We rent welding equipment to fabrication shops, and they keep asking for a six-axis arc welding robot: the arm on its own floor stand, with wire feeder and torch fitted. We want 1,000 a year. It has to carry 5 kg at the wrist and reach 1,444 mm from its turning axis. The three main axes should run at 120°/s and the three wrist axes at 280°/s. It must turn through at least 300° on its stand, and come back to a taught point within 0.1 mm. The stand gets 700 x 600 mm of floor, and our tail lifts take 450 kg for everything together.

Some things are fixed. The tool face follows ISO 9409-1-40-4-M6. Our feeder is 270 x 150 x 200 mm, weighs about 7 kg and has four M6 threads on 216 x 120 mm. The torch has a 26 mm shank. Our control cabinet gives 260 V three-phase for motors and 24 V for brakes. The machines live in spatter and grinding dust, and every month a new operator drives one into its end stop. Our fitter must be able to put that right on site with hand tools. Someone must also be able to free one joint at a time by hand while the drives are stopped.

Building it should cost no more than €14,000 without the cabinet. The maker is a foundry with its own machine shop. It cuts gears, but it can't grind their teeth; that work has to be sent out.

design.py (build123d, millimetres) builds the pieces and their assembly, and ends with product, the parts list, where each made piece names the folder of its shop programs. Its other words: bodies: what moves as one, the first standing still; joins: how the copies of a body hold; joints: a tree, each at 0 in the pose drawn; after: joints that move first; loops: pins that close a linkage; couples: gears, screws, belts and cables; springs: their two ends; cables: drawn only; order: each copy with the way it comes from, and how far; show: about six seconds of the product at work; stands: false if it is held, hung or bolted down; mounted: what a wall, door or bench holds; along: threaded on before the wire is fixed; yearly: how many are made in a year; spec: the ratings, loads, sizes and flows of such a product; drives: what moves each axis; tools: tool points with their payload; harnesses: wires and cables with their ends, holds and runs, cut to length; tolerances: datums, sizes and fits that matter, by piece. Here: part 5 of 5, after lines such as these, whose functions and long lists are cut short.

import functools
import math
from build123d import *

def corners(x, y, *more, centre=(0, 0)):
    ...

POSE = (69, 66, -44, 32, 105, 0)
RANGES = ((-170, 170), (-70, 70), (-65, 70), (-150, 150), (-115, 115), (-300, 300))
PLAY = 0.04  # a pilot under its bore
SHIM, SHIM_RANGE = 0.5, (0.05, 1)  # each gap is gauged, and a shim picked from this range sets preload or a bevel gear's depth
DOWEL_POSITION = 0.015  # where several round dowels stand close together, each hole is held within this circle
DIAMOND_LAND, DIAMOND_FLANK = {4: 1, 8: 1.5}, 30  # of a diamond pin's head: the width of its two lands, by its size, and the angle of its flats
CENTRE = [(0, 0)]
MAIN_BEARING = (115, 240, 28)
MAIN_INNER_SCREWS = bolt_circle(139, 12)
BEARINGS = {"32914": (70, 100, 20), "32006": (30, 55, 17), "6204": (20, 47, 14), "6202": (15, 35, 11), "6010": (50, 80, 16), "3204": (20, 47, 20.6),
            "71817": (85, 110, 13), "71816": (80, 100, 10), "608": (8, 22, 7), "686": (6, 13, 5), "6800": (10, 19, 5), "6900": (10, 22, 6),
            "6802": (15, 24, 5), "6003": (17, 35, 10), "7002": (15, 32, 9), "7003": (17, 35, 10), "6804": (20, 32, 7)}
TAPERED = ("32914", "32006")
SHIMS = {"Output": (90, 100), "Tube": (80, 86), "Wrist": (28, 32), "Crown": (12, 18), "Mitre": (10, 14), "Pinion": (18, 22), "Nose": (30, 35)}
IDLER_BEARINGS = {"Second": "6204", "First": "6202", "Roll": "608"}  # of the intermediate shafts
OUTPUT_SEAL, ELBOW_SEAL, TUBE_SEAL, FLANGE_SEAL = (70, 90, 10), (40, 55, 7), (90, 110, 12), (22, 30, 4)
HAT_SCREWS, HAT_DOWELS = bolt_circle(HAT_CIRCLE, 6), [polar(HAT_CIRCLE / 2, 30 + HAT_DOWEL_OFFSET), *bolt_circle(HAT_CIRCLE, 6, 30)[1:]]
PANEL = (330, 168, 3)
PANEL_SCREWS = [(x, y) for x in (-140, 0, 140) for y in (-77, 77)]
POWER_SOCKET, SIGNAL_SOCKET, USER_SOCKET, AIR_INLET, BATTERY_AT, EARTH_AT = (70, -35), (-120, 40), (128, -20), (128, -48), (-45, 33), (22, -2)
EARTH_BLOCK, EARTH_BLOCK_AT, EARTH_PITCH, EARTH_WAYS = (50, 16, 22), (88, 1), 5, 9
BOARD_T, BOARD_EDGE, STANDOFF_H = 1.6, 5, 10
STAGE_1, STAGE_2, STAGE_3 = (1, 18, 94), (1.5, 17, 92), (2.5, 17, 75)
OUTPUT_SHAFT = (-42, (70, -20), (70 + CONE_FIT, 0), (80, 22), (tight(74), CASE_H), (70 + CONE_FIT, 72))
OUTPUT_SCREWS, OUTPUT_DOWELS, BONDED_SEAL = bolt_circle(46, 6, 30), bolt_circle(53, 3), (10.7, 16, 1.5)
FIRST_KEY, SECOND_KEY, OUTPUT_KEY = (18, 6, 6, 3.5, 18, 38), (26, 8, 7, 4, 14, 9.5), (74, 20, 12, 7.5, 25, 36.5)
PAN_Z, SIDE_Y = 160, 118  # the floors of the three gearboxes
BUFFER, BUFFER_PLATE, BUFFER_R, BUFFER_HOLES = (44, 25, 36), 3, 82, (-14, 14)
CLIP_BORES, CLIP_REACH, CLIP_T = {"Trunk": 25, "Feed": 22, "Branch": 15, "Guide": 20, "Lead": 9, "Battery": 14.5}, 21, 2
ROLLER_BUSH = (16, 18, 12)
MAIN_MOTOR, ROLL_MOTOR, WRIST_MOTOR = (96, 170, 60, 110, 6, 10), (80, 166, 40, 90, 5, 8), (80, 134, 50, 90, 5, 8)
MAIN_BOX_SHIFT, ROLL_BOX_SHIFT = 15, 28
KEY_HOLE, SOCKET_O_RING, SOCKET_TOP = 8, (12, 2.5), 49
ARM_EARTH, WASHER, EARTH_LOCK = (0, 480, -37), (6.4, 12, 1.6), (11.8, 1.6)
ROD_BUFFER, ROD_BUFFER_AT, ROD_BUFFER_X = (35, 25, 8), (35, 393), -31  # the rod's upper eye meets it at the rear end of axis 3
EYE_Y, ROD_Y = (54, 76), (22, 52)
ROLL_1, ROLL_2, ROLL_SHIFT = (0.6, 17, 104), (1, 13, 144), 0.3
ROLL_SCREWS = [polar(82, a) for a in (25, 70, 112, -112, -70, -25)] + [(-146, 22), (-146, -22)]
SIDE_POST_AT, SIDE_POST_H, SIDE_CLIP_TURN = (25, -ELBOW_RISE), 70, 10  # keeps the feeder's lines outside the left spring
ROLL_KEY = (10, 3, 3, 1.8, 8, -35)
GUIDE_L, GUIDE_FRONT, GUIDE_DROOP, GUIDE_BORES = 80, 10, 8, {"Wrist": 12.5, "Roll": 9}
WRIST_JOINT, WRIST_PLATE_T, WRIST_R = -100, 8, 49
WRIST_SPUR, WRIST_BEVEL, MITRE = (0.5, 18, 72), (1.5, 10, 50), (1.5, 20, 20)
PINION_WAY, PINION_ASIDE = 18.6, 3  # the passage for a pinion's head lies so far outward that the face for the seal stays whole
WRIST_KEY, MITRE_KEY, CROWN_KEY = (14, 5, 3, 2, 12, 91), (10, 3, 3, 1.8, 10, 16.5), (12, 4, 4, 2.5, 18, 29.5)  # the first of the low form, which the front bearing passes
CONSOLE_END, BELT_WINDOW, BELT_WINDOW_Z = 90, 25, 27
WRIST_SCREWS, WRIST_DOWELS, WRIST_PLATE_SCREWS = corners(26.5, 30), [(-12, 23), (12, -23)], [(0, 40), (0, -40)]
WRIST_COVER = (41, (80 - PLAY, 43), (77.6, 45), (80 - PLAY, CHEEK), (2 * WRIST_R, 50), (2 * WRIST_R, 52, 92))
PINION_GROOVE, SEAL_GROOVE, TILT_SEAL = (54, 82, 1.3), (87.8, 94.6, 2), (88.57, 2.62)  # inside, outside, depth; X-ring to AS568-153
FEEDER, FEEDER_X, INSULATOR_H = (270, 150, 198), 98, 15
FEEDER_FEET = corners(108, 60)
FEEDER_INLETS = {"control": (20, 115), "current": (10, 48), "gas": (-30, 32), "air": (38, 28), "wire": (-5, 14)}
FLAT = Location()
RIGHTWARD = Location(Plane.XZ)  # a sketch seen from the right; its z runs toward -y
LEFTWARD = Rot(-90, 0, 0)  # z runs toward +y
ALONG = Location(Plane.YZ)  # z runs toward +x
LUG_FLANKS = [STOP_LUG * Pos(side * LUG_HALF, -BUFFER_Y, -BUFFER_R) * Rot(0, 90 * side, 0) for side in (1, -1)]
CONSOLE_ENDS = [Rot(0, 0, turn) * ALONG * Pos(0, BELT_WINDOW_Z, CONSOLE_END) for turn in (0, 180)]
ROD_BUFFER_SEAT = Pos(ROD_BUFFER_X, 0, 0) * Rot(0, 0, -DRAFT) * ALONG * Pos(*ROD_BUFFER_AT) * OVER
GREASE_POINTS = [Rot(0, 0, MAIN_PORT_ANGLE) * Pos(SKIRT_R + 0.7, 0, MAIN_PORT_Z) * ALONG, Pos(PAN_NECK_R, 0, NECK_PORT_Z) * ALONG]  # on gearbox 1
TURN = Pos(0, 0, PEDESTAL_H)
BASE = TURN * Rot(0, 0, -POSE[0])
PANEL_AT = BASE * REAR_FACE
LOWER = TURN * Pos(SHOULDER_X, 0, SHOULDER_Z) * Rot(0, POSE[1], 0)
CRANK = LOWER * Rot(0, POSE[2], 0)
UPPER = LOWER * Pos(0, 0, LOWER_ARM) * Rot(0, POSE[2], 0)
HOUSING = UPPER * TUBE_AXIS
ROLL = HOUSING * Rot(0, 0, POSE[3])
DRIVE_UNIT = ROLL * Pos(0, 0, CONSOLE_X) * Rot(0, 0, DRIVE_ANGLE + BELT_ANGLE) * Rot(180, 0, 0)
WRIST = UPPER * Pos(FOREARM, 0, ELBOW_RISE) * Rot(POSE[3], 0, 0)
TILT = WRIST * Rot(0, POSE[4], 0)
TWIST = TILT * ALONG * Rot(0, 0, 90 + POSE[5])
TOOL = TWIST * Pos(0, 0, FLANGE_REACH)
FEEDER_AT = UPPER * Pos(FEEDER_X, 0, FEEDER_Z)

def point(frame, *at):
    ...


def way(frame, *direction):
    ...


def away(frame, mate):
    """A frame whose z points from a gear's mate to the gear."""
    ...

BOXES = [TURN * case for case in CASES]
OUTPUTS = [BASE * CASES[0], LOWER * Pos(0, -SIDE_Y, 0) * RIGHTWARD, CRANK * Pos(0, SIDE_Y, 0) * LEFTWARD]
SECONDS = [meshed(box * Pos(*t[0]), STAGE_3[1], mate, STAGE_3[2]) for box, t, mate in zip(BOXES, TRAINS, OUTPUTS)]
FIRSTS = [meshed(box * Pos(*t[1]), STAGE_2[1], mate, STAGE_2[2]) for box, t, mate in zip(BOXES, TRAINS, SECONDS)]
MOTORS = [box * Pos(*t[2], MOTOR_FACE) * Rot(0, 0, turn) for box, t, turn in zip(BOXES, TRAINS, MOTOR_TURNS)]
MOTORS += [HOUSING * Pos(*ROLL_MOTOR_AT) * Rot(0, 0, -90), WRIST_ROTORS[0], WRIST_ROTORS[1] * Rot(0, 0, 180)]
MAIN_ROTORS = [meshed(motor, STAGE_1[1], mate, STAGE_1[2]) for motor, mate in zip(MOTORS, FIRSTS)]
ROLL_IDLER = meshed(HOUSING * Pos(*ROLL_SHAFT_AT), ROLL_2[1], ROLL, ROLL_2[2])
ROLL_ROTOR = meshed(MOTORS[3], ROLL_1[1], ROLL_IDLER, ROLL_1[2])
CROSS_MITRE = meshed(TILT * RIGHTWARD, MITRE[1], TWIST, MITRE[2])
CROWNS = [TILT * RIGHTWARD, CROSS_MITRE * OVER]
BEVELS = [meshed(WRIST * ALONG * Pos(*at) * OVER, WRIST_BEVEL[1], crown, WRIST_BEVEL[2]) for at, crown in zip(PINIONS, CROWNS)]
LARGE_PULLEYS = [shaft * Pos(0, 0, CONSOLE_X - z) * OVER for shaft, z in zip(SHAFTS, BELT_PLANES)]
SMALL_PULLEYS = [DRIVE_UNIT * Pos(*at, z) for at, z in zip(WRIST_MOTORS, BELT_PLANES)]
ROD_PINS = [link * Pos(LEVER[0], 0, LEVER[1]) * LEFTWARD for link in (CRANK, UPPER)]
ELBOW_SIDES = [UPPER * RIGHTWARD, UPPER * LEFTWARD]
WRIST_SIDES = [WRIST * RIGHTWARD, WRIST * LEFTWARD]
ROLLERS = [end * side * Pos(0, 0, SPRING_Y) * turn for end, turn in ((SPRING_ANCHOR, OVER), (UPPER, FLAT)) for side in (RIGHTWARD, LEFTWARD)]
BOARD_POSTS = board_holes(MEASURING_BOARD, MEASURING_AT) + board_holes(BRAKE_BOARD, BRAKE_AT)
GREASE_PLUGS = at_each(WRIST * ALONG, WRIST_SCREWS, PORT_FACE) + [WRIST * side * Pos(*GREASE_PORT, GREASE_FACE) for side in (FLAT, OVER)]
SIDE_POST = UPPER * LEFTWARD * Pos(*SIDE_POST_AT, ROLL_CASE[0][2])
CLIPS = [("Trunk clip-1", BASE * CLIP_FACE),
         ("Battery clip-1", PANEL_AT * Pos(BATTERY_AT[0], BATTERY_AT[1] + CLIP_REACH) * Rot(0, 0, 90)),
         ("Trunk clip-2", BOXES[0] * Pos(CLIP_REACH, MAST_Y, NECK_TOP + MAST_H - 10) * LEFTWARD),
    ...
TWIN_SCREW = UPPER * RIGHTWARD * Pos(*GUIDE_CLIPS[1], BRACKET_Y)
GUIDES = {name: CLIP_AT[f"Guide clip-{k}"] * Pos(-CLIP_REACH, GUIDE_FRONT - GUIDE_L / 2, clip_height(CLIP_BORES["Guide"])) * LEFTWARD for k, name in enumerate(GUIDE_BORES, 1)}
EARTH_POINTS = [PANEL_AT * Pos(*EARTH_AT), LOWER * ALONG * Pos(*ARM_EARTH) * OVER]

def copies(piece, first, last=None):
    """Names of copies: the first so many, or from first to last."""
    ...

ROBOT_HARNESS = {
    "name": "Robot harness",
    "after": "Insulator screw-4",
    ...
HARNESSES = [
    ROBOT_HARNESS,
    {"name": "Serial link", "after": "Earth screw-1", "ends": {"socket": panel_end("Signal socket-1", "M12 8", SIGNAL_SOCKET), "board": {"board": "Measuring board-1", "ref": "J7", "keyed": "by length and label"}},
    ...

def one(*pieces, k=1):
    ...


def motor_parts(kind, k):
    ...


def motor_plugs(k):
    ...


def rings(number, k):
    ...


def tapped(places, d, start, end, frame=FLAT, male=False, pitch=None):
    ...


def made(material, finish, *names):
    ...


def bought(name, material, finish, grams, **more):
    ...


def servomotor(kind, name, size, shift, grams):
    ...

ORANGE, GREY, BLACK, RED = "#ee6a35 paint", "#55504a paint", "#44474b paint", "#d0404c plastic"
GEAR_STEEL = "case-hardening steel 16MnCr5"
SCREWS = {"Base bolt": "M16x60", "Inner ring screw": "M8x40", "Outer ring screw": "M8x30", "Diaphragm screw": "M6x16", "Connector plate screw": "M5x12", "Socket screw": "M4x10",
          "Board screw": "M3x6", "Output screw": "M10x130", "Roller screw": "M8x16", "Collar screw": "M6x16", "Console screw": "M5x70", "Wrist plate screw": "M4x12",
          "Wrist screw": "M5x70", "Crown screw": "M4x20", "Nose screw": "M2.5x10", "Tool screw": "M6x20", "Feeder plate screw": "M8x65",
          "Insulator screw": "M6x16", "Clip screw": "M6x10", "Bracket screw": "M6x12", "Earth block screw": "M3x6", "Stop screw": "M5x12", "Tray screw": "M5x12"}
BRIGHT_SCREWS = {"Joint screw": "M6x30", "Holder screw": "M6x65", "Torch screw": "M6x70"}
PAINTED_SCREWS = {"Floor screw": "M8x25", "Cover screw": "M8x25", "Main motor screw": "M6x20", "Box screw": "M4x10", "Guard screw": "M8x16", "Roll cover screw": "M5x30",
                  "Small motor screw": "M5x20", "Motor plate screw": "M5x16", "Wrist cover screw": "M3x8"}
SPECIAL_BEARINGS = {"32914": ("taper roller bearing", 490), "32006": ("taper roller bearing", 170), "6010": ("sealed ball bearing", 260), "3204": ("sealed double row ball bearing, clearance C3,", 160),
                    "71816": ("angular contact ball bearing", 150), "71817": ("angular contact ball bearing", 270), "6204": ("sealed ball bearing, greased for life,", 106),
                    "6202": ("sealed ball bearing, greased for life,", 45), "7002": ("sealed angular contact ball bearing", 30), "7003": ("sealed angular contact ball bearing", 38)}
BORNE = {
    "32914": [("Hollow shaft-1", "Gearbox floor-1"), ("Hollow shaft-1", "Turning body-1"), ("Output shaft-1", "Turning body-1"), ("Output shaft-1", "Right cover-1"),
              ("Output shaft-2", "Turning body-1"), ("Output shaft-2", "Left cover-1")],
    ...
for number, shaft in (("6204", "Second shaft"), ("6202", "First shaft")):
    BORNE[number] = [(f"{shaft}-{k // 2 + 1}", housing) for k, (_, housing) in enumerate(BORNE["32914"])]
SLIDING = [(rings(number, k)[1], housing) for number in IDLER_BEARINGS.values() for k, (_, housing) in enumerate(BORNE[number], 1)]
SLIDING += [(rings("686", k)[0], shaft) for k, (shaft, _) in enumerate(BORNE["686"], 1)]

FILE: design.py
# What is pressed in or on, and where. Dowels (m6), keys and seals have their interference in their own tolerances, and are drawn at the hole's size.
# A bearing ring whose seat has the ring's own size is only a push fit, and is held by shoulders, a circlip or a nut
PRESSED = [
    *[(f"{stage} {part}-{k}", f"{stage} shaft-{k}") for stage in ("First", "Second") for part in ("wheel", "key") for k in (1, 2, 3)],
    *[(f"Output {part}-{k + 1}", shaft) for part in ("wheel", "key") for k, shaft in enumerate(["Hollow shaft-1"] + copies("Output shaft", 2))],
    *[(f"Wrist {part}-{k}", f"Bevel pinion-{k}") for part in ("wheel", "key") for k in (1, 2)],
    *[(f"Mitre {part}-{k + 1}", shaft) for part in ("gear", "key") for k, shaft in enumerate(one("Cross shaft", "Tool flange"))],
    *[(part, "Roll shaft-1") for part in one("Roll wheel", "Roll key")],
    *[(part, "Turning body-1") for part in copies("Case dowel", 3) + copies("Case diamond pin", 3) + copies("Output seal", 2, 4) + copies("Spring pin", 2) + ["Neck grommet-1"]],
    *[(dowel, "Hollow shaft-1") for dowel in copies("Diaphragm dowel", len(HAT_DOWELS))],
    *[(dowel, f"Output shaft-{k // 3 + 1}") for k, dowel in enumerate(copies("Output dowel", 6))],
    *[(nut, "Connector plate-1") for nut in copies("Small clinch nut", 4) + copies("Clinch nut", 2)],
    ("Clinch nut-3", "Cable mast-1"), *[(nut, "Cable bracket-1") for nut in copies("Clinch nut", 4, 6)],
    *zip(copies("Roller bush", 4), copies("Spring roller", 4)),
    *[(part, "Lower arm-1") for part in copies("Elbow seal", 2)],
    *[(part, "Elbow housing-1") for part in ("Dowel-1", "Roll diamond pin-1", "Tube seal-1", "Rod pin-2")],
    ("Tube seal-2", "Roll cover-1"),
    *[(part, "Belt console-1") for part in copies("Roll stop", 2) + copies("Window cap", 2)],
    *[(part, "Wrist housing-1") for part in copies("Dowel", 2, 3)],
    *zip(copies("Wrist plug", 2), copies("Wrist cover", 2)),
    ("Output seal-1", "Gearbox floor-1"), ("Main seal-1", "Gearbox floor-1"), ("Crown key-1", "Cross shaft-1"), ("Rod pin-1", "Crank-1"), ("Dowel-4", "Tilt body-1"), ("Dowel-5", "Arm tube-1"),
    ("Wear ring-1", "Arm tube-1"), ("Flange seal-1", "Nose cap-1"), ("Tool dowel-1", "Tool flange-1"),
    *[pair for number, places in BORNE.items() for k, hosts in enumerate(places) for pair in zip(rings(number, k + 1), hosts) if pair not in SLIDING],
]

BODIES = {
    "base": one("Base", "Hollow shaft", "Grease ring", "Connector plate"),
    "turning body": [*one("Turning body", "Gearbox floor", "Right cover", "Left cover", "Main bearing outer ring", "Spring guard", "Guard screw", "Cable mast", "Feed clip"),
                     *copies("Outer ring screw", 12), *copies("Floor screw", 12), *copies("Cover screw", 24), *copies("Oil plug", 5), *copies("Sealing screw", 4),
                     *[part for k in (1, 2, 3) for part in motor_parts("Main motor", k)[:4]], *copies("Main motor O-ring", 3), *copies("Main motor screw", 12), *copies("Motor box", 3),
                     *copies("Box screw", 12), *copies("Spring roller", 2), *copies("Roller washer", 2), *copies("Roller screw", 2),
                     "Trunk clip-2", "Feed clip-3", *copies("Clip screw", 3, 4), "Clip screw-10", *copies("Bracket screw", 2), "Stop pin-1", *copies("Output shim", 3), *copies("Grease nipple", 2),
                     *copies("Box gasket", 3), *[plug for k in (1, 2, 3) for plug in motor_plugs(k)]],
    "lower arm": [*one("Lower arm", "Output shaft", "Elbow buffer", "Rod buffer"), *copies("Output screw", 6), *copies("Bonded seal", 6), *copies("Branch clip", 2), *copies("Clip screw", 5, 6),
                  *one("Earth washer", "Earth screw", k=2), *copies("Balancing spring", 2), *copies("Shoulder buffer", 2), *copies("Stop screw", 4)],
    "crank": [*one("Crank", "Rod spacer", "Circlip"), "Output shaft-2", *copies("Output screw", 7, 12), *copies("Bonded seal", 7, 12)],
    "rod": ["Parallel rod-1", *copies("Bore circlip", 2)],
    "upper arm": [*one("Elbow housing", "Elbow shaft", "Elbow sleeve", "Lock nut", "Roll cover", "Roll stop pin", "Cable bracket"), *one("Rod spacer", "Circlip", k=2), *copies("Collar screw", 4),
                  *copies("Roll cover screw", len(ROLL_SCREWS)), *motor_parts("Roll motor", 1)[:4], *copies("Small motor screw", 4), "Motor box-4", "Box gasket-4", *motor_plugs(4), *copies("Box screw", 13, 16),
                  *copies("Spring roller", 3, 4), *copies("Roller washer", 3, 4), *copies("Roller screw", 3, 4), *copies("Clip screw", 7, 9), *copies("Bracket screw", 3, 5),
                  "Branch clip-3", "Feed clip-2", *copies("Guide clip", 2), *one("Clip post", "Lead clip", "Wrist guide", "Roll guide"),
                  *one("Feeder riser", "Feeder plate", "Feeder case", "Feeder guard", "Gas union", "Feeder drive"), *copies("Riser spacer", 4), *copies("Feeder plate screw", 4),
                  *copies("Feeder insulator", 4), *copies("Insulator screw", 4)],
    "forearm": [*one("Arm tube", "Tube shim", "Roll gear", "Belt console", "Motor plate", "Wrist housing", "Wrist plate", "Felt wiper"), *copies("Console screw", 6), *copies("Motor plate screw", 4),
                *[part for k in (1, 2) for part in motor_parts("Wrist motor", k)[:4]], *copies("Wrist motor screw", 8), *copies("Socket box", 2), *copies("Box screw", 17, 24), *copies("Belt", 2),
                *copies("Wrist plate screw", 2), *copies("Wrist screw", 4), *copies("Wrist cover", 2), *copies("Wrist O-ring", 2), *copies("Wrist shim", 2), *copies("Wrist cover screw", 12),
                *copies("Grease plug", len(GREASE_PLUGS)), *copies("Pinion shim", 2), *copies("Wear plate", 2), *copies("Box gasket", 5, 6), *motor_plugs(5), *motor_plugs(6), *copies("Socket O-ring", 4)],
    "wrist": [*one("Tilt body", "Tilt crown", "Nose cap", "Nose shim", "Outer spacer"), *copies("Crown screw", 4), *copies("Nose screw", 4), *copies("Tilt seal", 2)],
    "flange": [*one("Tool flange", "Torch arm", "Torch holder", "Torch insulator", "Torch body", "Torch sleeve", "Torch collar", "Torch neck", "Gas nozzle", "Inner spacer", "Spindle nut"), "Mitre shim-2",
               *copies("Tool screw", 4), *[copy for piece in ("Joint washer", "Joint screw", "Holder screw", "Torch jaw", "Torch screw") for copy in copies(piece, 2)]],
    **{f"{stage.lower()} shaft {k}": one(f"{stage} shaft", k=k) for stage in ("Second", "First") for k in (1, 2, 3)},
    **{f"rotor {k}": one("Main motor rotor", k=k) for k in (1, 2, 3)},
    "roll shaft": one("Roll shaft"),
    "rotor 4": one("Roll motor rotor"),
    **{f"bevel pinion {k + 4}": one("Bevel pinion", "Pinion spacer", k=k) for k in (1, 2)},
    **{f"drive shaft {k + 4}": [*one("Drive shaft", "Large pulley", k=k), f"Set screw-{k + 2}"] for k in (1, 2)},
    **{f"rotor {k + 4}": one("Wrist motor rotor", "Small pulley", "Set screw", k=k) for k in (1, 2)},
    "cross shaft": [*one("Cross shaft", "Crown shim", "Mitre shim"), "Mitre shim-3"],
    "twist crown": one("Twist crown"),
}
for part, host in PRESSED + SLIDING:
    next(body for body in BODIES.values() if host in body).append(part)


def hinge(name, on, moves, frame, axis=None):
    joint = {"name": name, "type": "hinge", "on": on, "moves": moves, "at": point(frame), "axis": way(frame)}
    return {**joint, "range": [end - POSE[axis - 1] for end in RANGES[axis - 1]]} if axis else joint


def spindle(name, on, frame):
    return hinge(name, on, name, frame)


def geared(follows, drive, stage, pinion, wheel, sense=-1):
    return {"follows": follows, "drive": drive, "ratio": sense * stage[2] / stage[1], "between": [pinion, wheel]}


def put(names, frame=None, travel=60):
    """One step: the copies come in along the frame's z, or from the other side if the travel is negative."""
    step = {"put": [names] if isinstance(names, str) else names}
    return {**step, "from": way(frame, 0, 0, math.copysign(1, travel)), "travel": abs(travel)} if frame else step


def group(name, frame, travel, *steps):
    return [{"group": name, "steps": list(steps)}, put("@" + name, frame, travel)]


def seated(k, frame, travel):
    """The cup in one gearbox wall; the outer wall has the shim."""
    return [*[put(f"Output shim-{k // 2}", frame, travel)] * (1 - k % 2), put(rings("32914", k)[1], frame, travel)]


def intermediate(stage, k, frame, mate):
    number = IDLER_BEARINGS[stage]
    return group(f"{stage.lower()} gear {k}", away(frame, mate), 40, put(f"{stage} shaft-{k}"), put(f"{stage} key-{k}", frame * ALONG), put(f"{stage} wheel-{k}", frame, 60 if stage == "First" else -60),
                 put(rings(number, 2 * k - 1), frame, -30), put(rings(number, 2 * k), frame, 30))


def gear_set(k, travel):
    """Bearings and cones are pressed on by their inner rings; the three shafts are meshed in a fixture and slide into the case together."""
    frame, dowels = OUTPUTS[k - 1], copies("Output dowel", 3 * k - 5, 3 * k - 3) if k > 1 else copies("Diaphragm dowel", len(HAT_DOWELS))
    return group(f"gear set {k}", frame, travel, put(BORNE["32914"][2 * k - 1][0]), put(f"Output key-{k}", frame * ALONG), put(f"Output wheel-{k}", frame, 90),
                 *[put("Grease ring-1", frame)] * (k == 1), put(rings("32914", 2 * k)[0], frame), put(rings("32914", 2 * k - 1)[0], frame, -60), put(dowels, frame, -30),
                 *intermediate("Second", k, SECONDS[k - 1], frame), *intermediate("First", k, FIRSTS[k - 1], SECONDS[k - 1]))


def fit_motor(k, kind, copy, box, screw, first, *with_it):
    """Its screws are laid in through the flutes at its corners."""
    frame = MOTORS[k - 1]
    return [*group(f"motor {k}", frame, 80, put(motor_parts(kind, copy)), *with_it),
            *[{"put": [f"{screw}-{first + n}"], "path": [way(frame, 0, 0, 24), way(frame, 6 * i, 6 * j, 0), way(frame, 30 * i, 0, 0)]} for n, (i, j) in enumerate(corners(1, 1))],
            put(motor_plugs(k), frame), *[put(copies("Socket O-ring", 2 * copy - 1, 2 * copy), frame)] * (k > 4),
            put(f"Box gasket-{k}", frame), put(box, frame), put(copies("Box screw", 4 * k - 3, 4 * k), frame)]


def side_gearbox(k, cover):
    box, n = BOXES[k - 1], k - 2
    return [*gear_set(k, 130), *[put(copies(part, 6 * n + 1, 6 * n + 6), box, 140) for part in ("Bonded seal", "Output screw")],
            put(one("Case dowel", "Case diamond pin", k=k), box),
            *group(f"cover {k}", box, 60, put(cover), *seated(2 * k, box, -40), put(copies("Oil plug", 2 * k - 2, 2 * k - 1), box)),
            put(copies("Cover screw", 12 * n + 1, 12 * n + 12), box), *fit_motor(k, "Main motor", k, f"Motor box-{k}", "Main motor screw", 4 * k - 3, put(f"Main motor O-ring-{k}", box, -50))]


def clip_on(k):
    name, frame = CLIPS[k - 1][:2]
    return [put(name, frame, 20), put(f"Clip screw-{k}", frame, 20)]


def guide_on(k, name):
    return group(f"guide {k}", TWIN_SCREW, 30, put(f"Guide clip-{k}"), put(f"{name} guide-1", GUIDES[name], -30))


FORWARD, NOSE_AT = WRIST * ALONG, TILT * ALONG

# The wrist is built and its meshes are set on the bench, with both drive shafts; their plain ends lead through the tube.
WRIST_UNIT = group(
    "wrist", FORWARD, 780, put("Wrist housing-1"), put(copies("Wear plate", 2), FORWARD, 120), put("Felt wiper-1", FORWARD, 120),
    *group("tilt body", FORWARD, 120, put("Tilt body-1"), *[put(f"Tilt seal-{k}", crown, 20) for k, crown in enumerate(CROWNS, 1)],
           *group("tool spindle", NOSE_AT, 80, put("Tool flange-1"), put("Tool dowel-1", TOOL), *group("nose cap", NOSE_AT, -80, put("Nose cap-1"), put("Flange seal-1", NOSE_AT, -20)),
                  put("Nose shim-1", NOSE_AT, -70), put(rings("7003", 1), NOSE_AT, -70), put(one("Inner spacer", "Outer spacer"), NOSE_AT, -60),
                  put(rings("7002", 1), NOSE_AT, -40), put("Spindle nut-1", NOSE_AT, -30),
                  put("Mitre shim-2", NOSE_AT, -20), put("Mitre key-2", TWIST * ALONG), put("Mitre gear-2", NOSE_AT, -20)),
           put(copies("Nose screw", 4), NOSE_AT, 30)),
    *[step for k, pinion in enumerate(BEVELS, 1) for step in (
        {"group": f"bevel pinion {k}", "steps": [put(f"Bevel pinion-{k}"), put(f"Wrist key-{k}", pinion * ALONG)]},
        {"put": [f"@bevel pinion {k}"], "path": [way(WRIST_SIDES[k - 1], 0, 0, PINION_ASIDE), way(pinion, 0, 0, 90)]},  # its head passes beside the tilt body's rim
        put(rings("6003", k), pinion), put(rings("686", k), pinion), put(f"Pinion spacer-{k}", pinion), put(f"Wrist wheel-{k}", pinion), put(rings("6900", k + 3), pinion))],
    put(copies("Dowel", 2, 3), FORWARD, -20),
    *group("wrist plate", FORWARD, -30, put("Wrist plate-1"), put(copies("Pinion shim", 2), FORWARD), *[put(rings("6800", k), FORWARD) for k in (1, 2)], put(copies("Drive shaft", 2), FORWARD, -40)),
    put(copies("Wrist plate screw", 2), FORWARD, -30),
    *group("cross shaft", CROWNS[1], 90, put("Cross shaft-1"), put(rings("6802", 1), CROWNS[1]), put("Crown shim-1", CROWNS[1]), put("Mitre shim-1", CROWNS[0]),
           put(one("Mitre key", "Crown key"), CROSS_MITRE * ALONG), put("Twist crown-1", CROWNS[1])),
    put("Mitre gear-1", CROWNS[0]), put("Mitre shim-3", CROWNS[0]), put("Dowel-4", CROWNS[0]),
    *group("tilt crown", CROWNS[0], 50, put("Tilt crown-1"), put(rings("6900", 3), CROWNS[1])), put(copies("Crown screw", 4), CROWNS[0]),
    *[step for k, side in enumerate(WRIST_SIDES, 1) for step in (
        put(rings("6804", k), side, 20), *group(f"wrist cover {k}", side, 30, put(f"Wrist cover-{k}"), put(one("Wrist O-ring", "Wrist shim", k=k), side, -20), put(f"Wrist plug-{k}", side)),
        put(copies("Wrist cover screw", 6 * k - 5, 6 * k), side))])
# Wheels and housings are warmed for their press fits. Screws are class 12.9 and go in with thread locker, which also seals those that enter a gearbox; the earth screws go in dry, on bare metal, over their lock washers.
# The diaphragm's dowels, which hang downward, get retaining compound; the gear cases' joint faces and the roll motor's flange get liquid gasket.
# Axes 1 to 3 are filled with oil for life, axis 4 and the wrist with grease. The main bearing, and the upper cone of axis 1, which stands above the oil,
# are packed with grease and topped up through their nipples. None of these is listed
ORDER = [
    put("Pedestal foot-1"), put("Column web-1", BASE), put(copies("Column flange", 2), BASE, 500), put(copies("Column rib", 2), BASE, 500), put("Pedestal top-1", BASE),
    *group("gearbox unit", TURN, 80,
           put("Turning body-1"), put("Output seal-4", TURN, -110), *seated(2, TURN, -100),
           *gear_set(1, -130), put(one("Case dowel", "Case diamond pin"), TURN, -30),
           *group("floor", TURN, -60, put("Gearbox floor-1"), put("Output seal-1", TURN), *seated(1, TURN, 40), put("Main seal-1", TURN, -20)),
           put(copies("Floor screw", 12), TURN, -60), put(one("Main bearing outer ring", "Main bearing inner ring"), TURN, -40), put(copies("Outer ring screw", 12), TURN, -50),
           # The base's bolts lie loose in it until it stands on the pedestal; axis 1 is then turned aside to tighten them, which no step shows
           *group("base", TURN, -80, put("Base-1"), put(copies("Base bolt", 3), BASE, 130)), put("Diaphragm shim-1", TURN, -140), put("Diaphragm-1", TURN, -140),
           put(copies("Inner ring screw", 12) + copies("Diaphragm screw", len(HAT_SCREWS)), TURN, -150), put("Cable tray-1", TURN, -30), put(copies("Tray screw", 3), TURN, -30)),
    put("Stop pin-1", TURN, 50), put("Cable guide-1", TURN, 150), *[put(f"Grease nipple-{k}", BOXES[0] * at, 20) for k, at in enumerate(GREASE_POINTS, 1)],
    *fit_motor(1, "Main motor", 1, "Motor box-1", "Main motor screw", 1, put("Main motor O-ring-1", TURN, -50)), put("Oil plug-1", TURN, 30),
    *[step for k in (2, 3) for step in (put(f"Output seal-{k}", BOXES[k - 1], 100), *seated(2 * k - 1, BOXES[k - 1], 100))],
    put(copies("Sealing screw", 2), BOXES[1], -30), put(copies("Sealing screw", 3, 4), BOXES[2], -30),
    *group("lower arm", TURN * Rot(0, -60, 0), 400,  # from behind, between the stops
           put("Lower arm-1"), *[put(part, side, 50) for k, side in enumerate(ELBOW_SIDES) for part in (*rings("32006", k + 1)[::-1], f"Elbow seal-{k + 1}")],
           put("Elbow buffer-1", LOWER * ALONG), put("Rod buffer-1", LOWER * ROD_BUFFER_SEAT),
           *[put(part, LOWER * side) for k, side in enumerate(LUG_FLANKS, 1) for part in (f"Shoulder buffer-{k}", copies("Stop screw", 2 * k - 1, 2 * k))],
           put(rings("6010", 1), BOXES[2]), put("Crank-1", BOXES[2]),
           *group("rod", BOXES[1], 150, put("Parallel rod-1"), put(rings("3204", 1), BOXES[2]), put(rings("3204", 2), BOXES[2]), put(copies("Bore circlip", 2), BOXES[2], 20),
                  put("Rod pin-1", BOXES[1], 70), put(copies("Rod spacer", 2), BOXES[2])),
           put("Circlip-1", BOXES[2], 20)),
    *side_gearbox(2, "Right cover-1"), *side_gearbox(3, "Left cover-1"),
    *group("upper arm", UPPER, 140,
           put("Elbow housing-1"), put(rings("71817", 1), ROLL), put("Tube seal-1", ROLL), *group("tube", ROLL, 230, put("Arm tube-1"), put("Wear ring-1", ROLL, -230)),
           put(rings("71816", 1), ROLL, -50), put("Tube shim-1", ROLL, -50),
           *group("roll gears", ROLL, -60, put("Roll shaft-1"), put("Roll key-1", ROLL_IDLER * ALONG), put("Roll wheel-1", ROLL), put(rings("608", 1), ROLL), put(rings("608", 2), ROLL, -30),
                  put("Roll gear-1", away(ROLL, ROLL_IDLER))),
           put(one("Dowel", "Roll diamond pin"), ROLL, -30),
           *group("roll cover", ROLL, -60, put("Roll cover-1"), put("Tube seal-2", ROLL), put("Roll stop pin-1", ROLL, -30)), put(copies("Roll cover screw", len(ROLL_SCREWS)), ROLL, -50),
           put("Dowel-5", FORWARD, 20), *WRIST_UNIT, put(copies("Wrist screw", 4), FORWARD, 180), *[put(f"Grease plug-{k}", at, 20) for k, at in enumerate(GREASE_PLUGS, 1)],
           *group("console", DRIVE_UNIT, 60, put("Belt console-1"), put(copies("Roll stop", 2), ROLL), *[put(rings("6900", k), ROLL) for k in (1, 2)]),
           put(copies("Console screw", 6), DRIVE_UNIT, 120),
           *[step for k in (1, 2) for step in group(f"pulley {k}", DRIVE_UNIT, 60, put(f"Large pulley-{k}"), put(f"Set screw-{k + 2}", LARGE_PULLEYS[k - 1] * ALONG), {"put": [f"Belt-{k}"], "in_place": "wound"})],
           put("Motor plate-1", DRIVE_UNIT), put(copies("Motor plate screw", 4), DRIVE_UNIT),
           *[step for k in (1, 2) for step in fit_motor(k + 4, "Wrist motor", k, f"Socket box-{k}", "Wrist motor screw", 4 * k - 3, put(f"Small pulley-{k}", ROLL), put(f"Set screw-{k}", SMALL_PULLEYS[k - 1] * ALONG))],
           *[put(f"Window cap-{k}", DRIVE_UNIT * end, 10) for k, end in enumerate(CONSOLE_ENDS, 1)],
           *fit_motor(4, "Roll motor", 1, "Motor box-4", "Small motor screw", 1),
           *group("cable bracket", ROLL, -30, put("Cable bracket-1"), put("Clinch nut-4", HOUSING, -20), put(copies("Clinch nut", 5, 6), TWIN_SCREW, -20)), put(copies("Bracket screw", 3, 4), ROLL, -20)),
    put("Elbow shaft-1", ELBOW_SIDES[1], 220), put(copies("Collar screw", 4), ELBOW_SIDES[1]), put("Elbow sleeve-1", ELBOW_SIDES[0], 90), put("Lock nut-1", ELBOW_SIDES[0]),
    put("Rod pin-2", ELBOW_SIDES[0], 70), put("Circlip-2", ELBOW_SIDES[1], 20),
    put("Spring guard-1", BOXES[1]), put(one("Guard screw", "Spring pin"), BOXES[1], 80), put("Spring pin-2", BOXES[2], 80),
    *[step for k, roller in enumerate(ROLLERS, 1) for step in group(f"roller {k}", roller, 30, put(f"Spring roller-{k}"), put(f"Roller bush-{k}", roller, 20))],
    # The springs are hooked on with the lower arm upright, where they pull 130 N
    put("Balancing spring-1", BOXES[1]), put("Balancing spring-2", BOXES[2]),
    *[put(f"{part}-{k}", roller, 30) for part in ("Roller washer", "Roller screw") for k, roller in enumerate(ROLLERS, 1)],
    put("Feeder riser-1", UPPER), put(["Riser spacer-1", "Riser spacer-4"], HOUSING, 40), put(copies("Riser spacer", 2, 3), HOUSING, -40), put("Feeder plate-1", UPPER), put(copies("Feeder plate screw", 4), UPPER, 80),
    *group("feeder", UPPER, 40, put(one("Feeder case", "Feeder guard", "Gas union", "Feeder drive")), put(copies("Feeder insulator", 4), UPPER, -30)), put(copies("Insulator screw", 4), UPPER, -20),
    # The harness is laid, and the clips are closed round it; the one in the base through the rear window.
    put("Neck grommet-1", TURN, 20), *group("mast", TURN, 40, put("Cable mast-1"), put("Clinch nut-3", BOXES[1], 20), *clip_on(3)), put(copies("Bracket screw", 2), TURN, 20),
    *guide_on(1, "Wrist"), put("Clip screw-8", TWIN_SCREW, 20), put("Lead clip-1", TWIN_SCREW, 20), *guide_on(2, "Roll"), put("Bracket screw-5", TWIN_SCREW, 20),
    put("Clip post-1", SIDE_POST, 20), *[step for k in (1, 4, 5, 6, 7, 9, 10) for step in clip_on(k)], put("Earth washer-2", EARTH_POINTS[1], 20), put("Earth screw-2", EARTH_POINTS[1], 20),
    *group("connector plate", PANEL_AT, -70, put("Connector plate-1"), put(copies("Small clinch nut", 4), PANEL_AT, 20), put(copies("Clinch nut", 2), PANEL_AT, -20),
           put(one("Panel gasket", "Button membrane"), PANEL_AT), put(copies("Standoff", len(BOARD_POSTS)), PANEL_AT), put(one("Measuring board", "Brake board"), PANEL_AT), put(copies("Board screw", len(BOARD_POSTS)), PANEL_AT),
           put(["Power socket-1", "Air inlet-1", *copies("Signal socket", 2)], PANEL_AT, -40), put(["Air inlet nut-1", *copies("Socket nut", 2)], PANEL_AT), put(copies("Socket screw", 4), PANEL_AT, -40),
           *group("battery", PANEL_AT, 30, put("Battery clip-1"), put("Battery-1", PANEL_AT * ALONG)), put("Earth washer-1", PANEL_AT), put("Earth block-1", PANEL_AT),
           put(["Clip screw-2", "Earth screw-1", *copies("Earth block screw", 2)], PANEL_AT)),
    put(copies("Connector plate screw", len(PANEL_SCREWS)), PANEL_AT, -30),
    put("Torch arm-1", TOOL), put(copies("Tool screw", 4), TOOL),
    *group("torch holder", TOOL * LEFTWARD, 40, put("Torch holder-1"), put("Torch insulator-1", TOOL), put(copies("Holder screw", 2), TOOL, -80)),
    put(copies("Joint washer", 2), TOOL * LEFTWARD, 20), put(copies("Joint screw", 2), TOOL * LEFTWARD, 40),
    put("Torch jaw-1", TOOL * ALONG), put(one("Torch body", "Torch sleeve", "Torch collar", "Torch neck", "Gas nozzle"), TOOL * ALONG),
    put("Torch jaw-2", TOOL * ALONG), put(copies("Torch screw", 2), TOOL * ALONG, 80),
]

TORCH_NAME, FEEDER_NAME = "robot MIG torch 350 A with collision sensor and 30 degree neck", "MIG feeder unit with 4 rollers, 24 V 90 W gearmotor and gas valve"
MAIN_BEARING_NAME = "bolted crossed roller bearing 115 x 240 x 28, static 135 kN, sealed on both sides, with a grease port in the outer ring's face"
HELD = {f"axis {k}": 0 for k in range(1, 5)}

product = {
    "name": "Six-axis arc welding robot",
    "yearly": 1000,
    "pieces": {
        **made("mild steel S235", GREY, "Pedestal foot", "Pedestal top", "Column flange", "Column web", "Column rib"),
        **made("ductile iron", ORANGE, "Base"),
        **made("cast iron", ORANGE, "Turning body"),
        **made("ductile iron", ORANGE, "Gearbox floor", "Lower arm", "Crank", "Parallel rod"),
        **made("aluminium A356", ORANGE, "Right cover", "Left cover", "Elbow housing", "Roll cover", "Belt console", "Wrist housing"),  # aged to T6 at the foundry, which no step shows
        **made("aluminium A380", ORANGE, "Motor box", "Socket box"),
        **made("aluminium 6061-T6", ORANGE, "Arm tube", "Motor plate", "Wrist plate", "Wrist cover"),
        **made("aluminium 7075-T6", ORANGE, "Tilt body"),
        **made("aluminium 6061-T6", "aluminium", "Nose cap", "Torch arm", "Torch holder", "Feeder riser", "Riser spacer", "Feeder plate"),
        **made(GEAR_STEEL, "ground steel", "First shaft", "First wheel", "Second shaft", "Second wheel", "Output wheel", "Roll shaft", "Roll wheel", "Wrist wheel", "Bevel pinion",
               "Tilt crown", "Twist crown", "Mitre gear"),
        **made("alloy steel 42CrMo4", "steel", "Hollow shaft", "Output shaft", "Elbow shaft", "Roll gear", "Drive shaft", "Cross shaft", "Tool flange", "Rod pin"),
        **made("steel C45", "zinc steel", "Elbow sleeve", "Rod spacer", "Roller washer", "Spring roller"),
        **made("steel C45", "ground steel", "Pinion spacer", "Inner spacer", "Outer spacer"),
        **made("stainless steel 420", "ground steel", "Wear ring"),
        **made("stainless spring steel 301", "stainless steel", "Wear plate"),
        **made("steel C45", ORANGE, "Spring pin"),
        **made("spring steel", ORANGE, "Balancing spring"),
        **made("structural steel S355", "zinc steel", "Diaphragm"),
        **made("steel DC01", "zinc steel", "Connector plate", "Diaphragm shim", "Cable tray"),
        **made("foam", "black foam", "Panel gasket"),
        **made("silicone", "black rubber", "Button membrane"),
        **made("rubber NBR", "black rubber", "Box gasket"),
        **made("steel DC01", ORANGE, "Cable mast", "Cable bracket"),
        **made("mild steel S235", ORANGE, "Spring guard"),
        **made("acetal (POM)", "black plastic", "Cable guide"),
        **made("phenolic laminate", RED, "Torch insulator"),
        **made("FR4", "green", "Measuring board", "Brake board"),
        **made("aluminium 6061-T6", "aluminium", "Torch jaw"),
        **{name: {"bought": "ISO4762 " + size} for name, size in SCREWS.items()},
        **{name: {"bought": "ISO4762 " + size, "finish": ORANGE} for name, size in PAINTED_SCREWS.items()},
        **{name: {"bought": "ISO4762 " + size, "finish": "zinc steel"} for name, size in BRIGHT_SCREWS.items()},
        **{name: {"bought": "ISO2338 " + size} for name, size in (("Case dowel", "8x20"), ("Dowel", "4x12"), ("Tool dowel", "6x14"))},
        **{name: {"bought": "ORING " + size} for name, size in (("Main motor O-ring", "60x2"), ("Wrist O-ring", "77.5x1.5"), ("Socket O-ring", "12x2.5"))},
        **{name: bought(f"hardened dowel pin {d} m6 x {length}, steel, ISO 8734", "hardened steel", "ground steel", grams)
           for name, d, length, grams in (("Diaphragm dowel", 6, 16, 3.5), ("Output dowel", 10, 30, 18), ("Roll stop", 8, 18, 7))},
        **{name + " shim": bought(f"shim ring {inside} x {outside} x {SHIM}, picked from {SHIM_RANGE[0]} to {SHIM_RANGE[1]} thick", "steel", "steel", round(0.0062 * SHIM * (outside ** 2 - inside ** 2), 1)) for name, (inside, outside) in SHIMS.items()},
        **{name: bought(f"hardened and ground diamond locating pin, shank {d} p6 x {half}, head {d - PLAY} x {half} with lands of {DIAMOND_LAND[d]}", "hardened steel", "ground steel", grams)
           for name, d, half, grams in (("Case diamond pin", 8, 10, 6.3), ("Roll diamond pin", 4, 6, 1))},
        "Stop pin": bought("headed pin ISO 2341 A 16 x 40, unhardened, 150 to 180 HV", "steel", ORANGE, 80),
        "Roll stop pin": bought("slotted set screw ISO 4766 M8 x 16, annealed, 120 to 150 HV", "steel", "zinc steel", 5, threads=tapped(CENTRE, 8, 0, -16, male=True)),
        **{name: {"bought": "ISO7089 M6"} for name in ("Earth washer", "Joint washer")},
        "Earth screw": bought("socket head screw ISO 4762 M6 x 12 with captive spring lock washer DIN 127 B", "steel", "zinc steel", 6.5, threads=tapped(CENTRE, 6, 0, EARTH_LOCK[1] - 12, male=True)),
        "Earth block": bought(f"push-in earth distribution block, green-yellow, {EARTH_WAYS} linked ways of 0.25 to 4 mm2, 32 A, with screw flanges", "PA6", "#9ac13a plastic", 22),
        "Clinch nut": {"bought": "CLINCH M6"},
        "Small clinch nut": {"bought": "CLINCH M4"},
        "Sealing screw": {"bought": "ISO4026 M8x10", "finish": ORANGE},
        "Set screw": {"bought": "ISO4026 M4x5"},
        **{f"Bearing {number} {ring} ring": {"bought": "BEARING " + number} for number in BEARINGS for ring in ("inner", "outer")},
        **{f"Bearing {number} {ring} ring": bought("{} {} P5, {} x {} x {}".format(kind, number, *BEARINGS[number]), "bearing steel", "ground steel", round(grams * share))
           for number, (kind, grams) in SPECIAL_BEARINGS.items() for ring, share in zip(("inner", "outer"), (0.65, 0.35) if number in TAPERED else (0.3, 0.7))},
        "Main bearing outer ring": bought(MAIN_BEARING_NAME, "bearing steel", "ground steel", 4000),
        "Main bearing inner ring": bought(MAIN_BEARING_NAME, "bearing steel", "ground steel", 2800, threads=tapped(MAIN_INNER_SCREWS, 8, 0, MAIN_BEARING[2])),
        **{name: bought("rotary shaft seal {} x {} x {}, NBR".format(*size), "rubber NBR", "black rubber", grams)
           for name, size, grams in (("Output seal", OUTPUT_SEAL, 45), ("Elbow seal", ELBOW_SEAL, 14), ("Tube seal", TUBE_SEAL, 65), ("Flange seal", FLANGE_SEAL, 2))},
        **{name + " key": bought(f"parallel key DIN 6885 A {key[1]} x {key[2]} x {key[4]}", "steel C45", "steel", round(0.007 * key[1] * key[2] * key[4], 1))
           for name, key in (("Output", OUTPUT_KEY), ("Second", SECOND_KEY), ("First", FIRST_KEY), ("Roll", ROLL_KEY), ("Wrist", WRIST_KEY), ("Mitre", MITRE_KEY), ("Crown", CROWN_KEY))},
        **servomotor("Main motor", "AC servomotor 260 V, 1.1 kW, 4.2 N m rated, 12 N m peak, 2500 rpm, with pinion, oil seal on its shaft, resolver of ratio 0.5 and 24 V brake", MAIN_MOTOR, MAIN_BOX_SHIFT, 6000),
        **servomotor("Roll motor", "AC servomotor 260 V, 0.3 kW, 0.9 N m rated, 3200 rpm, with pinion, oil seal on its shaft, resolver of ratio 0.5 and 24 V brake", ROLL_MOTOR, ROLL_BOX_SHIFT, 3300),
        **servomotor("Wrist motor", "AC servomotor 260 V, 0.2 kW, 0.6 N m rated, 3200 rpm, with flat on its shaft, resolver of ratio 0.5 and 24 V brake", WRIST_MOTOR, 0, 2700),
        "Circlip": bought("shaft circlip DIN 471 19 x 1.2, groove 18 x 1.3", "spring steel", "blackened steel", 1.2),
        "Wrist motor screw": bought("socket head screw ISO 4762 M5 x 18 with captive washer", "steel", ORANGE, 4.8, threads=tapped(CENTRE, 5, 0, -17, male=True)),
        "Grease plug": bought("headless screw plug M10 x 1, 8 long, parallel thread coated with sealant, hexagon socket 5", "steel", ORANGE, 3.5, threads=tapped(CENTRE, 10, 0, -8, male=True, pitch=1)),
        "Motor plug": bought("headless screw plug M8 x 1, 8 long, parallel thread coated with sealant, hexagon socket 4", "steel", ORANGE, 2.3, threads=tapped(CENTRE, KEY_HOLE, 0, -8, male=True, pitch=1)),
        "Grease nipple": bought("grease nipple M6, DIN 71412 A, straight", "zinc steel", "zinc steel", 3.1, threads=tapped(CENTRE, 6, 0, -5.5, male=True)),
        "Grease ring": bought("sheet steel grease retaining ring (Nilos) for a taper roller bearing 32914, 0.3 thick", "steel", "zinc steel", 12),
        "Main seal": bought("V-ring seal VL 250, NBR, free bore 225, stretched onto its seat", "rubber NBR", "black rubber", 38),
        "Tilt seal": bought("X-ring seal {} x {}, NBR 70".format(*TILT_SEAL), "rubber NBR", "black rubber", 2),
        "Roller bush": bought("wrapped composite bush {} x {} x {}, PTFE-lined, runs dry".format(*ROLLER_BUSH), "steel", "bronze", 5),
        "Neck grommet": bought("slit cable grommet for a 76 mm bore and a 24 mm cable", "rubber NBR", "black rubber", 28),
        "Window cap": bought(f"sealing cap for a {BELT_WINDOW} mm bore", "rubber EPDM", "#ee6a35 plastic", 2),
        "Bore circlip": bought("bore circlip DIN 472 47 x 1.75, groove 49.5 x 1.85", "spring steel", "blackened steel", 6.5),
        "Lock nut": bought("slotted lock nut KMK 6 with locking insert, M30 x 1.5", "steel", "steel", 50, threads=tapped(CENTRE, 30, 0, 9, pitch=1.5)),
        "Spindle nut": bought("slotted lock nut KMK 2 with locking insert, M15 x 1", "steel", "steel", 18, threads=tapped(CENTRE, 15, 0, 9, pitch=1)),
        "Bonded seal": bought("bonded seal M10, 10.7 x 16 x 1.5, nitrile, 400 bar", "zinc steel", "zinc steel", 1),
        "Felt wiper": bought("self-adhesive wool felt strip 30 x 6, cut to 42", "felt", "dark grey felt", 2),
        "Oil plug": bought("screw plug DIN 908 M16 x 1.5 with sealing ring", "steel", ORANGE, 26, threads=tapped(CENTRE, 16, 0, -12, male=True, pitch=1.5)),
        "Shoulder buffer": bought("polyurethane buffer block {} x {} x {} on a steel plate, 90 Shore A".format(*BUFFER), "TPU", "black rubber", 70),
        "Rod buffer": bought("polyurethane buffer {} x {} with M{} stud, 90 Shore A".format(*ROD_BUFFER), "TPU", "black rubber", 45, threads=tapped(CENTRE, ROD_BUFFER[2], 0, -10, male=True)),
        "Elbow buffer": bought("rubber buffer 25 x 6 with M6 stud", "rubber NR", "black rubber", 10, threads=tapped(CENTRE, 6, 0, -10, male=True)),
        "Feeder insulator": bought("stand-off insulator 25 x 15, M6 stud and thread", "bakelite", "black plastic", 20,
                                   threads=tapped(CENTRE, 6, 0, -10, male=True) + tapped(CENTRE, 6, INSULATOR_H, INSULATOR_H - 8)),
        "Small pulley": bought("timing pulley HTD 3M, 18 teeth, 9 mm belt, bore 8", "aluminium", "aluminium", 10, threads=tapped([(0, 10)], 4, 10, 4, ALONG)),
        "Large pulley": bought("timing pulley HTD 3M, 60 teeth, 9 mm belt, bore 10, hub 20", "aluminium", "aluminium", 88, threads=tapped([(0, 10)], 4, 10, 5, ALONG)),
        "Belt": bought("timing belt round-tooth 3 mm, 9 wide, endless, 240 long, 80 teeth", "rubber", "black rubber", 5, flexible=True),
        "Wrist plug": bought("sealing cap for a 28 mm bore", "rubber NBR", "black rubber", 3),
        "Standoff": bought("hexagon standoff M3 x 10, male and female", "brass", "brass", 2, threads=tapped(CENTRE, 3, 0, -PANEL[2], male=True) + tapped(CENTRE, 3, STANDOFF_H, 3)),
        "Clip post": bought(f"hexagon standoff M6 x {SIDE_POST_H}, male and female", "steel", "zinc steel", 80,
                            threads=tapped(CENTRE, 6, 0, -10, male=True) + tapped(CENTRE, 6, SIDE_POST_H, SIDE_POST_H - 12)),
        "Power socket": bought("heavy-duty bulkhead socket, 42 poles and a leading PE contact, 400 V 10 A", "aluminium", "grey paint", 160),
        "Signal socket": bought("M12 panel socket, 8 poles", "brass", "nickel", 22, threads=tapped(CENTRE, 16, -PANEL[2], 12, male=True, pitch=1.5)),
        "Socket nut": bought("panel nut M16 x 1.5", "brass", "nickel", 4, threads=tapped(CENTRE, 16, 0, 4, pitch=1.5)),
        "Air inlet": bought("push-in bulkhead fitting for 6 mm hose, 10 bar", "brass", "nickel", 16, threads=tapped(CENTRE, 12, -PANEL[2], 12, male=True, pitch=1)),
        "Air inlet nut": bought("panel nut M12 x 1", "brass", "nickel", 3, threads=tapped(CENTRE, 12, 0, 4, pitch=1)),
        "Battery": bought("lithium backup cell 3.6 V 2.6 Ah, size AA, with leads", "steel", "blue plastic", 18),
        **{name + " clip": bought(f"P-clip {d} mm, band 15 wide, rubber-lined, M6", "steel", "blackened steel", d * 0.6) for name, d in CLIP_BORES.items()},
        **{name + " guide": bought(f"slit cable protection sleeve {d} x {CLIP_BORES['Guide']}, cut to {GUIDE_L}", "rubber EPDM", "black rubber", grams) for (name, d), grams in zip(GUIDE_BORES.items(), (19, 26))},
        "Feeder case": bought(FEEDER_NAME, "steel", BLACK, 3200, threads=tapped(FEEDER_FEET, 6, 0, 11)),
        "Feeder guard": bought(FEEDER_NAME, "PA6", RED, 60),
        "Gas union": bought(FEEDER_NAME, "brass", "brass", 25),
        "Feeder drive": bought(FEEDER_NAME, "steel", "zinc steel", 3300),
        "Torch body": bought(TORCH_NAME, "aluminium", "aluminium", 750),
        "Torch sleeve": bought(TORCH_NAME, "PA6", "black plastic", 150),
        "Torch collar": bought(TORCH_NAME, "brass", "brass", 100),
        "Torch neck": bought(TORCH_NAME, "copper", "black plastic", 250),
        "Gas nozzle": bought(TORCH_NAME, "copper", "nickel", 150),
    },
    "bodies": BODIES,
    "joins": [
        *[[part, host, "press"] for part, host in PRESSED],
        # MAG fillet welds
        *[[plate, end, "weld"] for plate in ["Column web-1", *copies("Column flange", 2), *copies("Column rib", 2)] for end in one("Pedestal foot", "Pedestal top")],
        *[[plate, "Column web-1", "weld"] for plate in copies("Column flange", 2) + copies("Column rib", 2)],
        *[[clip, pin, "snap"] for clip, pin in zip(copies("Circlip", 2), copies("Rod pin", 2))],
        *[[clip, "Parallel rod-1", "snap"] for clip in copies("Bore circlip", 2)],
        ["Cable guide-1", "Hollow shaft-1", "snap"],
        ["Stop pin-1", "Gearbox floor-1", "rests"],
        *[[part, "Wrist housing-1", "glue"] for part in ("Felt wiper-1", *copies("Wear plate", 2))],
        *[[part, "Connector plate-1", "glue"] for part in one("Panel gasket", "Button membrane")],  # both are cut from self-adhesive sheet
        ["Battery-1", "Battery clip-1", "clamp"],
        *[[f"{name} guide-1", f"Guide clip-{k}", "clamp"] for k, name in enumerate(GUIDE_BORES, 1)],
        *[["Torch body-1", jaw, "clamp"] for jaw in copies("Torch jaw", 2)],
    ],
    "joints": [
        # Each axis has its whole range; the controller forbids the combinations in which wrist or torch would meet the body, and a fence keeps people out
        hinge("axis 1", "base", "turning body", TURN, 1),
        hinge("axis 2", "turning body", "lower arm", LOWER * LEFTWARD, 2),
        hinge("axis 3", "lower arm", "upper arm", UPPER * LEFTWARD, 3),
        hinge("axis 4", "upper arm", "forearm", ROLL, 4),
        {**hinge("axis 5", "forearm", "wrist", WRIST * LEFTWARD, 5), "after": {**HELD, "axis 6": 90}},
        {**hinge("axis 6", "wrist", "flange", TOOL, 6), "after": {**HELD, "axis 5": -POSE[4]}},
        spindle("crank", "turning body", CRANK * LEFTWARD),
        spindle("rod", "crank", ROD_PINS[0] * Pos(0, 0, sum(ROD_Y) / 2)),
        *[spindle(f"{name} {k}", "turning body", frame) for name, frames in (("second shaft", SECONDS), ("first shaft", FIRSTS), ("rotor", MAIN_ROTORS)) for k, frame in enumerate(frames, 1)],
        spindle("roll shaft", "upper arm", ROLL_IDLER),
        spindle("rotor 4", "upper arm", ROLL_ROTOR),
        *[spindle(f"{name} {k}", "forearm", frame) for name, frames in (("bevel pinion", BEVELS), ("drive shaft", LARGE_PULLEYS), ("rotor", SMALL_PULLEYS)) for k, frame in enumerate(frames, 5)],
        spindle("cross shaft", "wrist", CROWNS[1]),
        spindle("twist crown", "forearm", CROWNS[1] * Pos(0, 0, WRIST_COVER[0])),
    ],
    "loops": [{"between": ["rod", "upper arm"], "at": point(ROD_PINS[1], 0, 0, sum(ROD_Y) / 2), "axis": [0, 1, 0]},
              {"between": ["cross shaft", "twist crown"], "type": "slot", "at": point(CROWNS[1], CROWN_KEY[0] / 2, 0, CROWN_KEY[5]), "axis": way(CROWNS[1]), "along": way(CROWNS[1], 1, 0, 0)}],

    "couples": [
        *[geared(f"second shaft {k}", drive, STAGE_3, f"Second shaft-{k}", f"Output wheel-{k}", sense) for k, drive, sense in ((1, "axis 1", 1), (2, "axis 2", 1), (3, "crank", -1))],
        *[geared(f"first shaft {k}", f"second shaft {k}", STAGE_2, f"First shaft-{k}", f"Second wheel-{k}") for k in (1, 2, 3)],
        *[geared(f"rotor {k}", f"first shaft {k}", STAGE_1, f"Main motor rotor-{k}", f"First wheel-{k}") for k in (1, 2, 3)],
        geared("roll shaft", "axis 4", ROLL_2, "Roll shaft-1", "Roll gear-1"),
        geared("rotor 4", "roll shaft", ROLL_1, "Roll motor rotor-1", "Roll wheel-1"),
        geared("cross shaft", "axis 6", MITRE, "Mitre gear-1", "Mitre gear-2", 1),
        geared("bevel pinion 5", "axis 5", WRIST_BEVEL, "Bevel pinion-1", "Tilt crown-1", 1),
        geared("bevel pinion 6", "twist crown", WRIST_BEVEL, "Bevel pinion-2", "Twist crown-1"),
        *[geared(f"drive shaft {k + 4}", f"bevel pinion {k + 4}", WRIST_SPUR, f"Drive shaft-{k}", f"Wrist wheel-{k}") for k in (1, 2)],
        *[{"follows": f"rotor {k + 4}", "drive": f"drive shaft {k + 4}", "between": one("Small pulley", "Large pulley", k=k), "belt": f"Belt-{k}"} for k in (1, 2)],
    ],
    "springs": [{"copy": f"Balancing spring-{k + 1}", "from": ["turning body", point(ROLLERS[k])], "to": ["upper arm", point(ROLLERS[k + 2])]} for k in (0, 1)],
    "drives": [
        {"joint": "axis 1", "by": ["Main motor-1", "Main motor rotor-1"], "rated": 400, "peak": 500, "speed": 120, "brake": True},
        {"joint": "axis 2", "by": ["Main motor-2", "Main motor rotor-2"], "rated": 470, "peak": 800, "speed": 120, "brake": True},
        {"joint": "axis 3", "by": ["Main motor-3", "Main motor rotor-3"], "rated": 350, "peak": 450, "speed": 120, "brake": True, "with": "axis 2"},
        {"joint": "axis 4", "by": ["Roll motor-1", "Roll motor rotor-1"], "rated": 30, "peak": 40, "speed": 280, "brake": True},
        {"joint": "axis 5", "by": ["Wrist motor-1", "Wrist motor rotor-1"], "rated": 25, "peak": 35, "speed": 280, "brake": True},
        {"joint": "axis 6", "by": ["Wrist motor-2", "Wrist motor rotor-2"], "rated": 10, "peak": 14, "speed": 280, "brake": True, "with": "axis 5"},
    ],
    "harnesses": HARNESSES,
    # The liner that leads the welding wire to the feeder; it is cut off beside the base, and its drum is left out
    "cables": [{"d": 4, "finish": "white plastic", "through": [
        ["upper arm", point(FEEDER_AT, -FEEDER[0] / 2 - 14, *FEEDER_INLETS["wire"]), way(UPPER, -1, 0, 0)], ["upper arm", point(UPPER, -315, 5, 248), way(UPPER, -0.9, 0.15, -0.35)],
        ["upper arm", point(UPPER, -490, 70, 65), way(UPPER, -0.5, 0.3, -0.8)], ["turning body", point(TURN, 15, 200, 675), [-0.55, 0.25, -0.8]], ["turning body", point(TURN, -200, 280, 295), [-0.4, 0.1, -0.9]]]}],
    "tools": [{"on": "Tool flange-1", "at": point(TOOL), "payload_kg": 5}],
    "tolerances": {"together": [["Diaphragm", "Hollow shaft"]],
                   **{name: {"features": [{"at": point(frame, *at, z), "d": d, "size": "H7", "position": DOWEL_POSITION} for at in dowels]} for name, frame, dowels, d, z in (
                       ("Output shaft", FLAT, OUTPUT_DOWELS, 10, OUTPUT_SHAFT[0] + 5), ("Lower arm", RIGHTWARD, OUTPUT_DOWELS, 10, SIDE_Y + OUTPUT_SHAFT[0] - 5),
                       ("Crank", LEFTWARD, OUTPUT_DOWELS, 10, SIDE_Y + OUTPUT_SHAFT[0] - 5),
                       ("Wrist housing", ALONG, WRIST_DOWELS, 4, WRIST_JOINT + 3), ("Wrist plate", FLAT, WRIST_DOWELS, 4, WRIST_JOINT - 3))}},
    "order": ORDER,
    "show": [
        {"move": {"axis 2": -50, "axis 3": 30, "axis 4": -32, "axis 5": -60}, "seconds": 1.3},
        {"move": {"axis 1": -60, "axis 2": -72, "axis 3": 62, "axis 5": -125, "axis 6": 90}, "seconds": 1.2},
        {"move": {"axis 1": -35, "axis 2": -38, "axis 3": 30, "axis 4": -62, "axis 5": -50, "axis 6": 30}, "seconds": 1.1},
        {"move": {"axis 1": 5, "axis 2": -34, "axis 3": 24, "axis 4": -8, "axis 5": -48, "axis 6": -30}, "seconds": 2.2, "steady": True},
        {"move": {f"axis {k}": 0 for k in range(1, 7)}, "seconds": 1.2},
    ],
    "stands": False,
    "mounted": ["Pedestal foot-1"],
    "spec": {"grams": 225000 + 130000 + 11000,
             "flows": [{"of": "air", "bar": 8, "in": point(PANEL_AT, *AIR_INLET, -15), "out": ROBOT_HARNESS["ends"]["air"]["at"], "bore": 4}]},
}
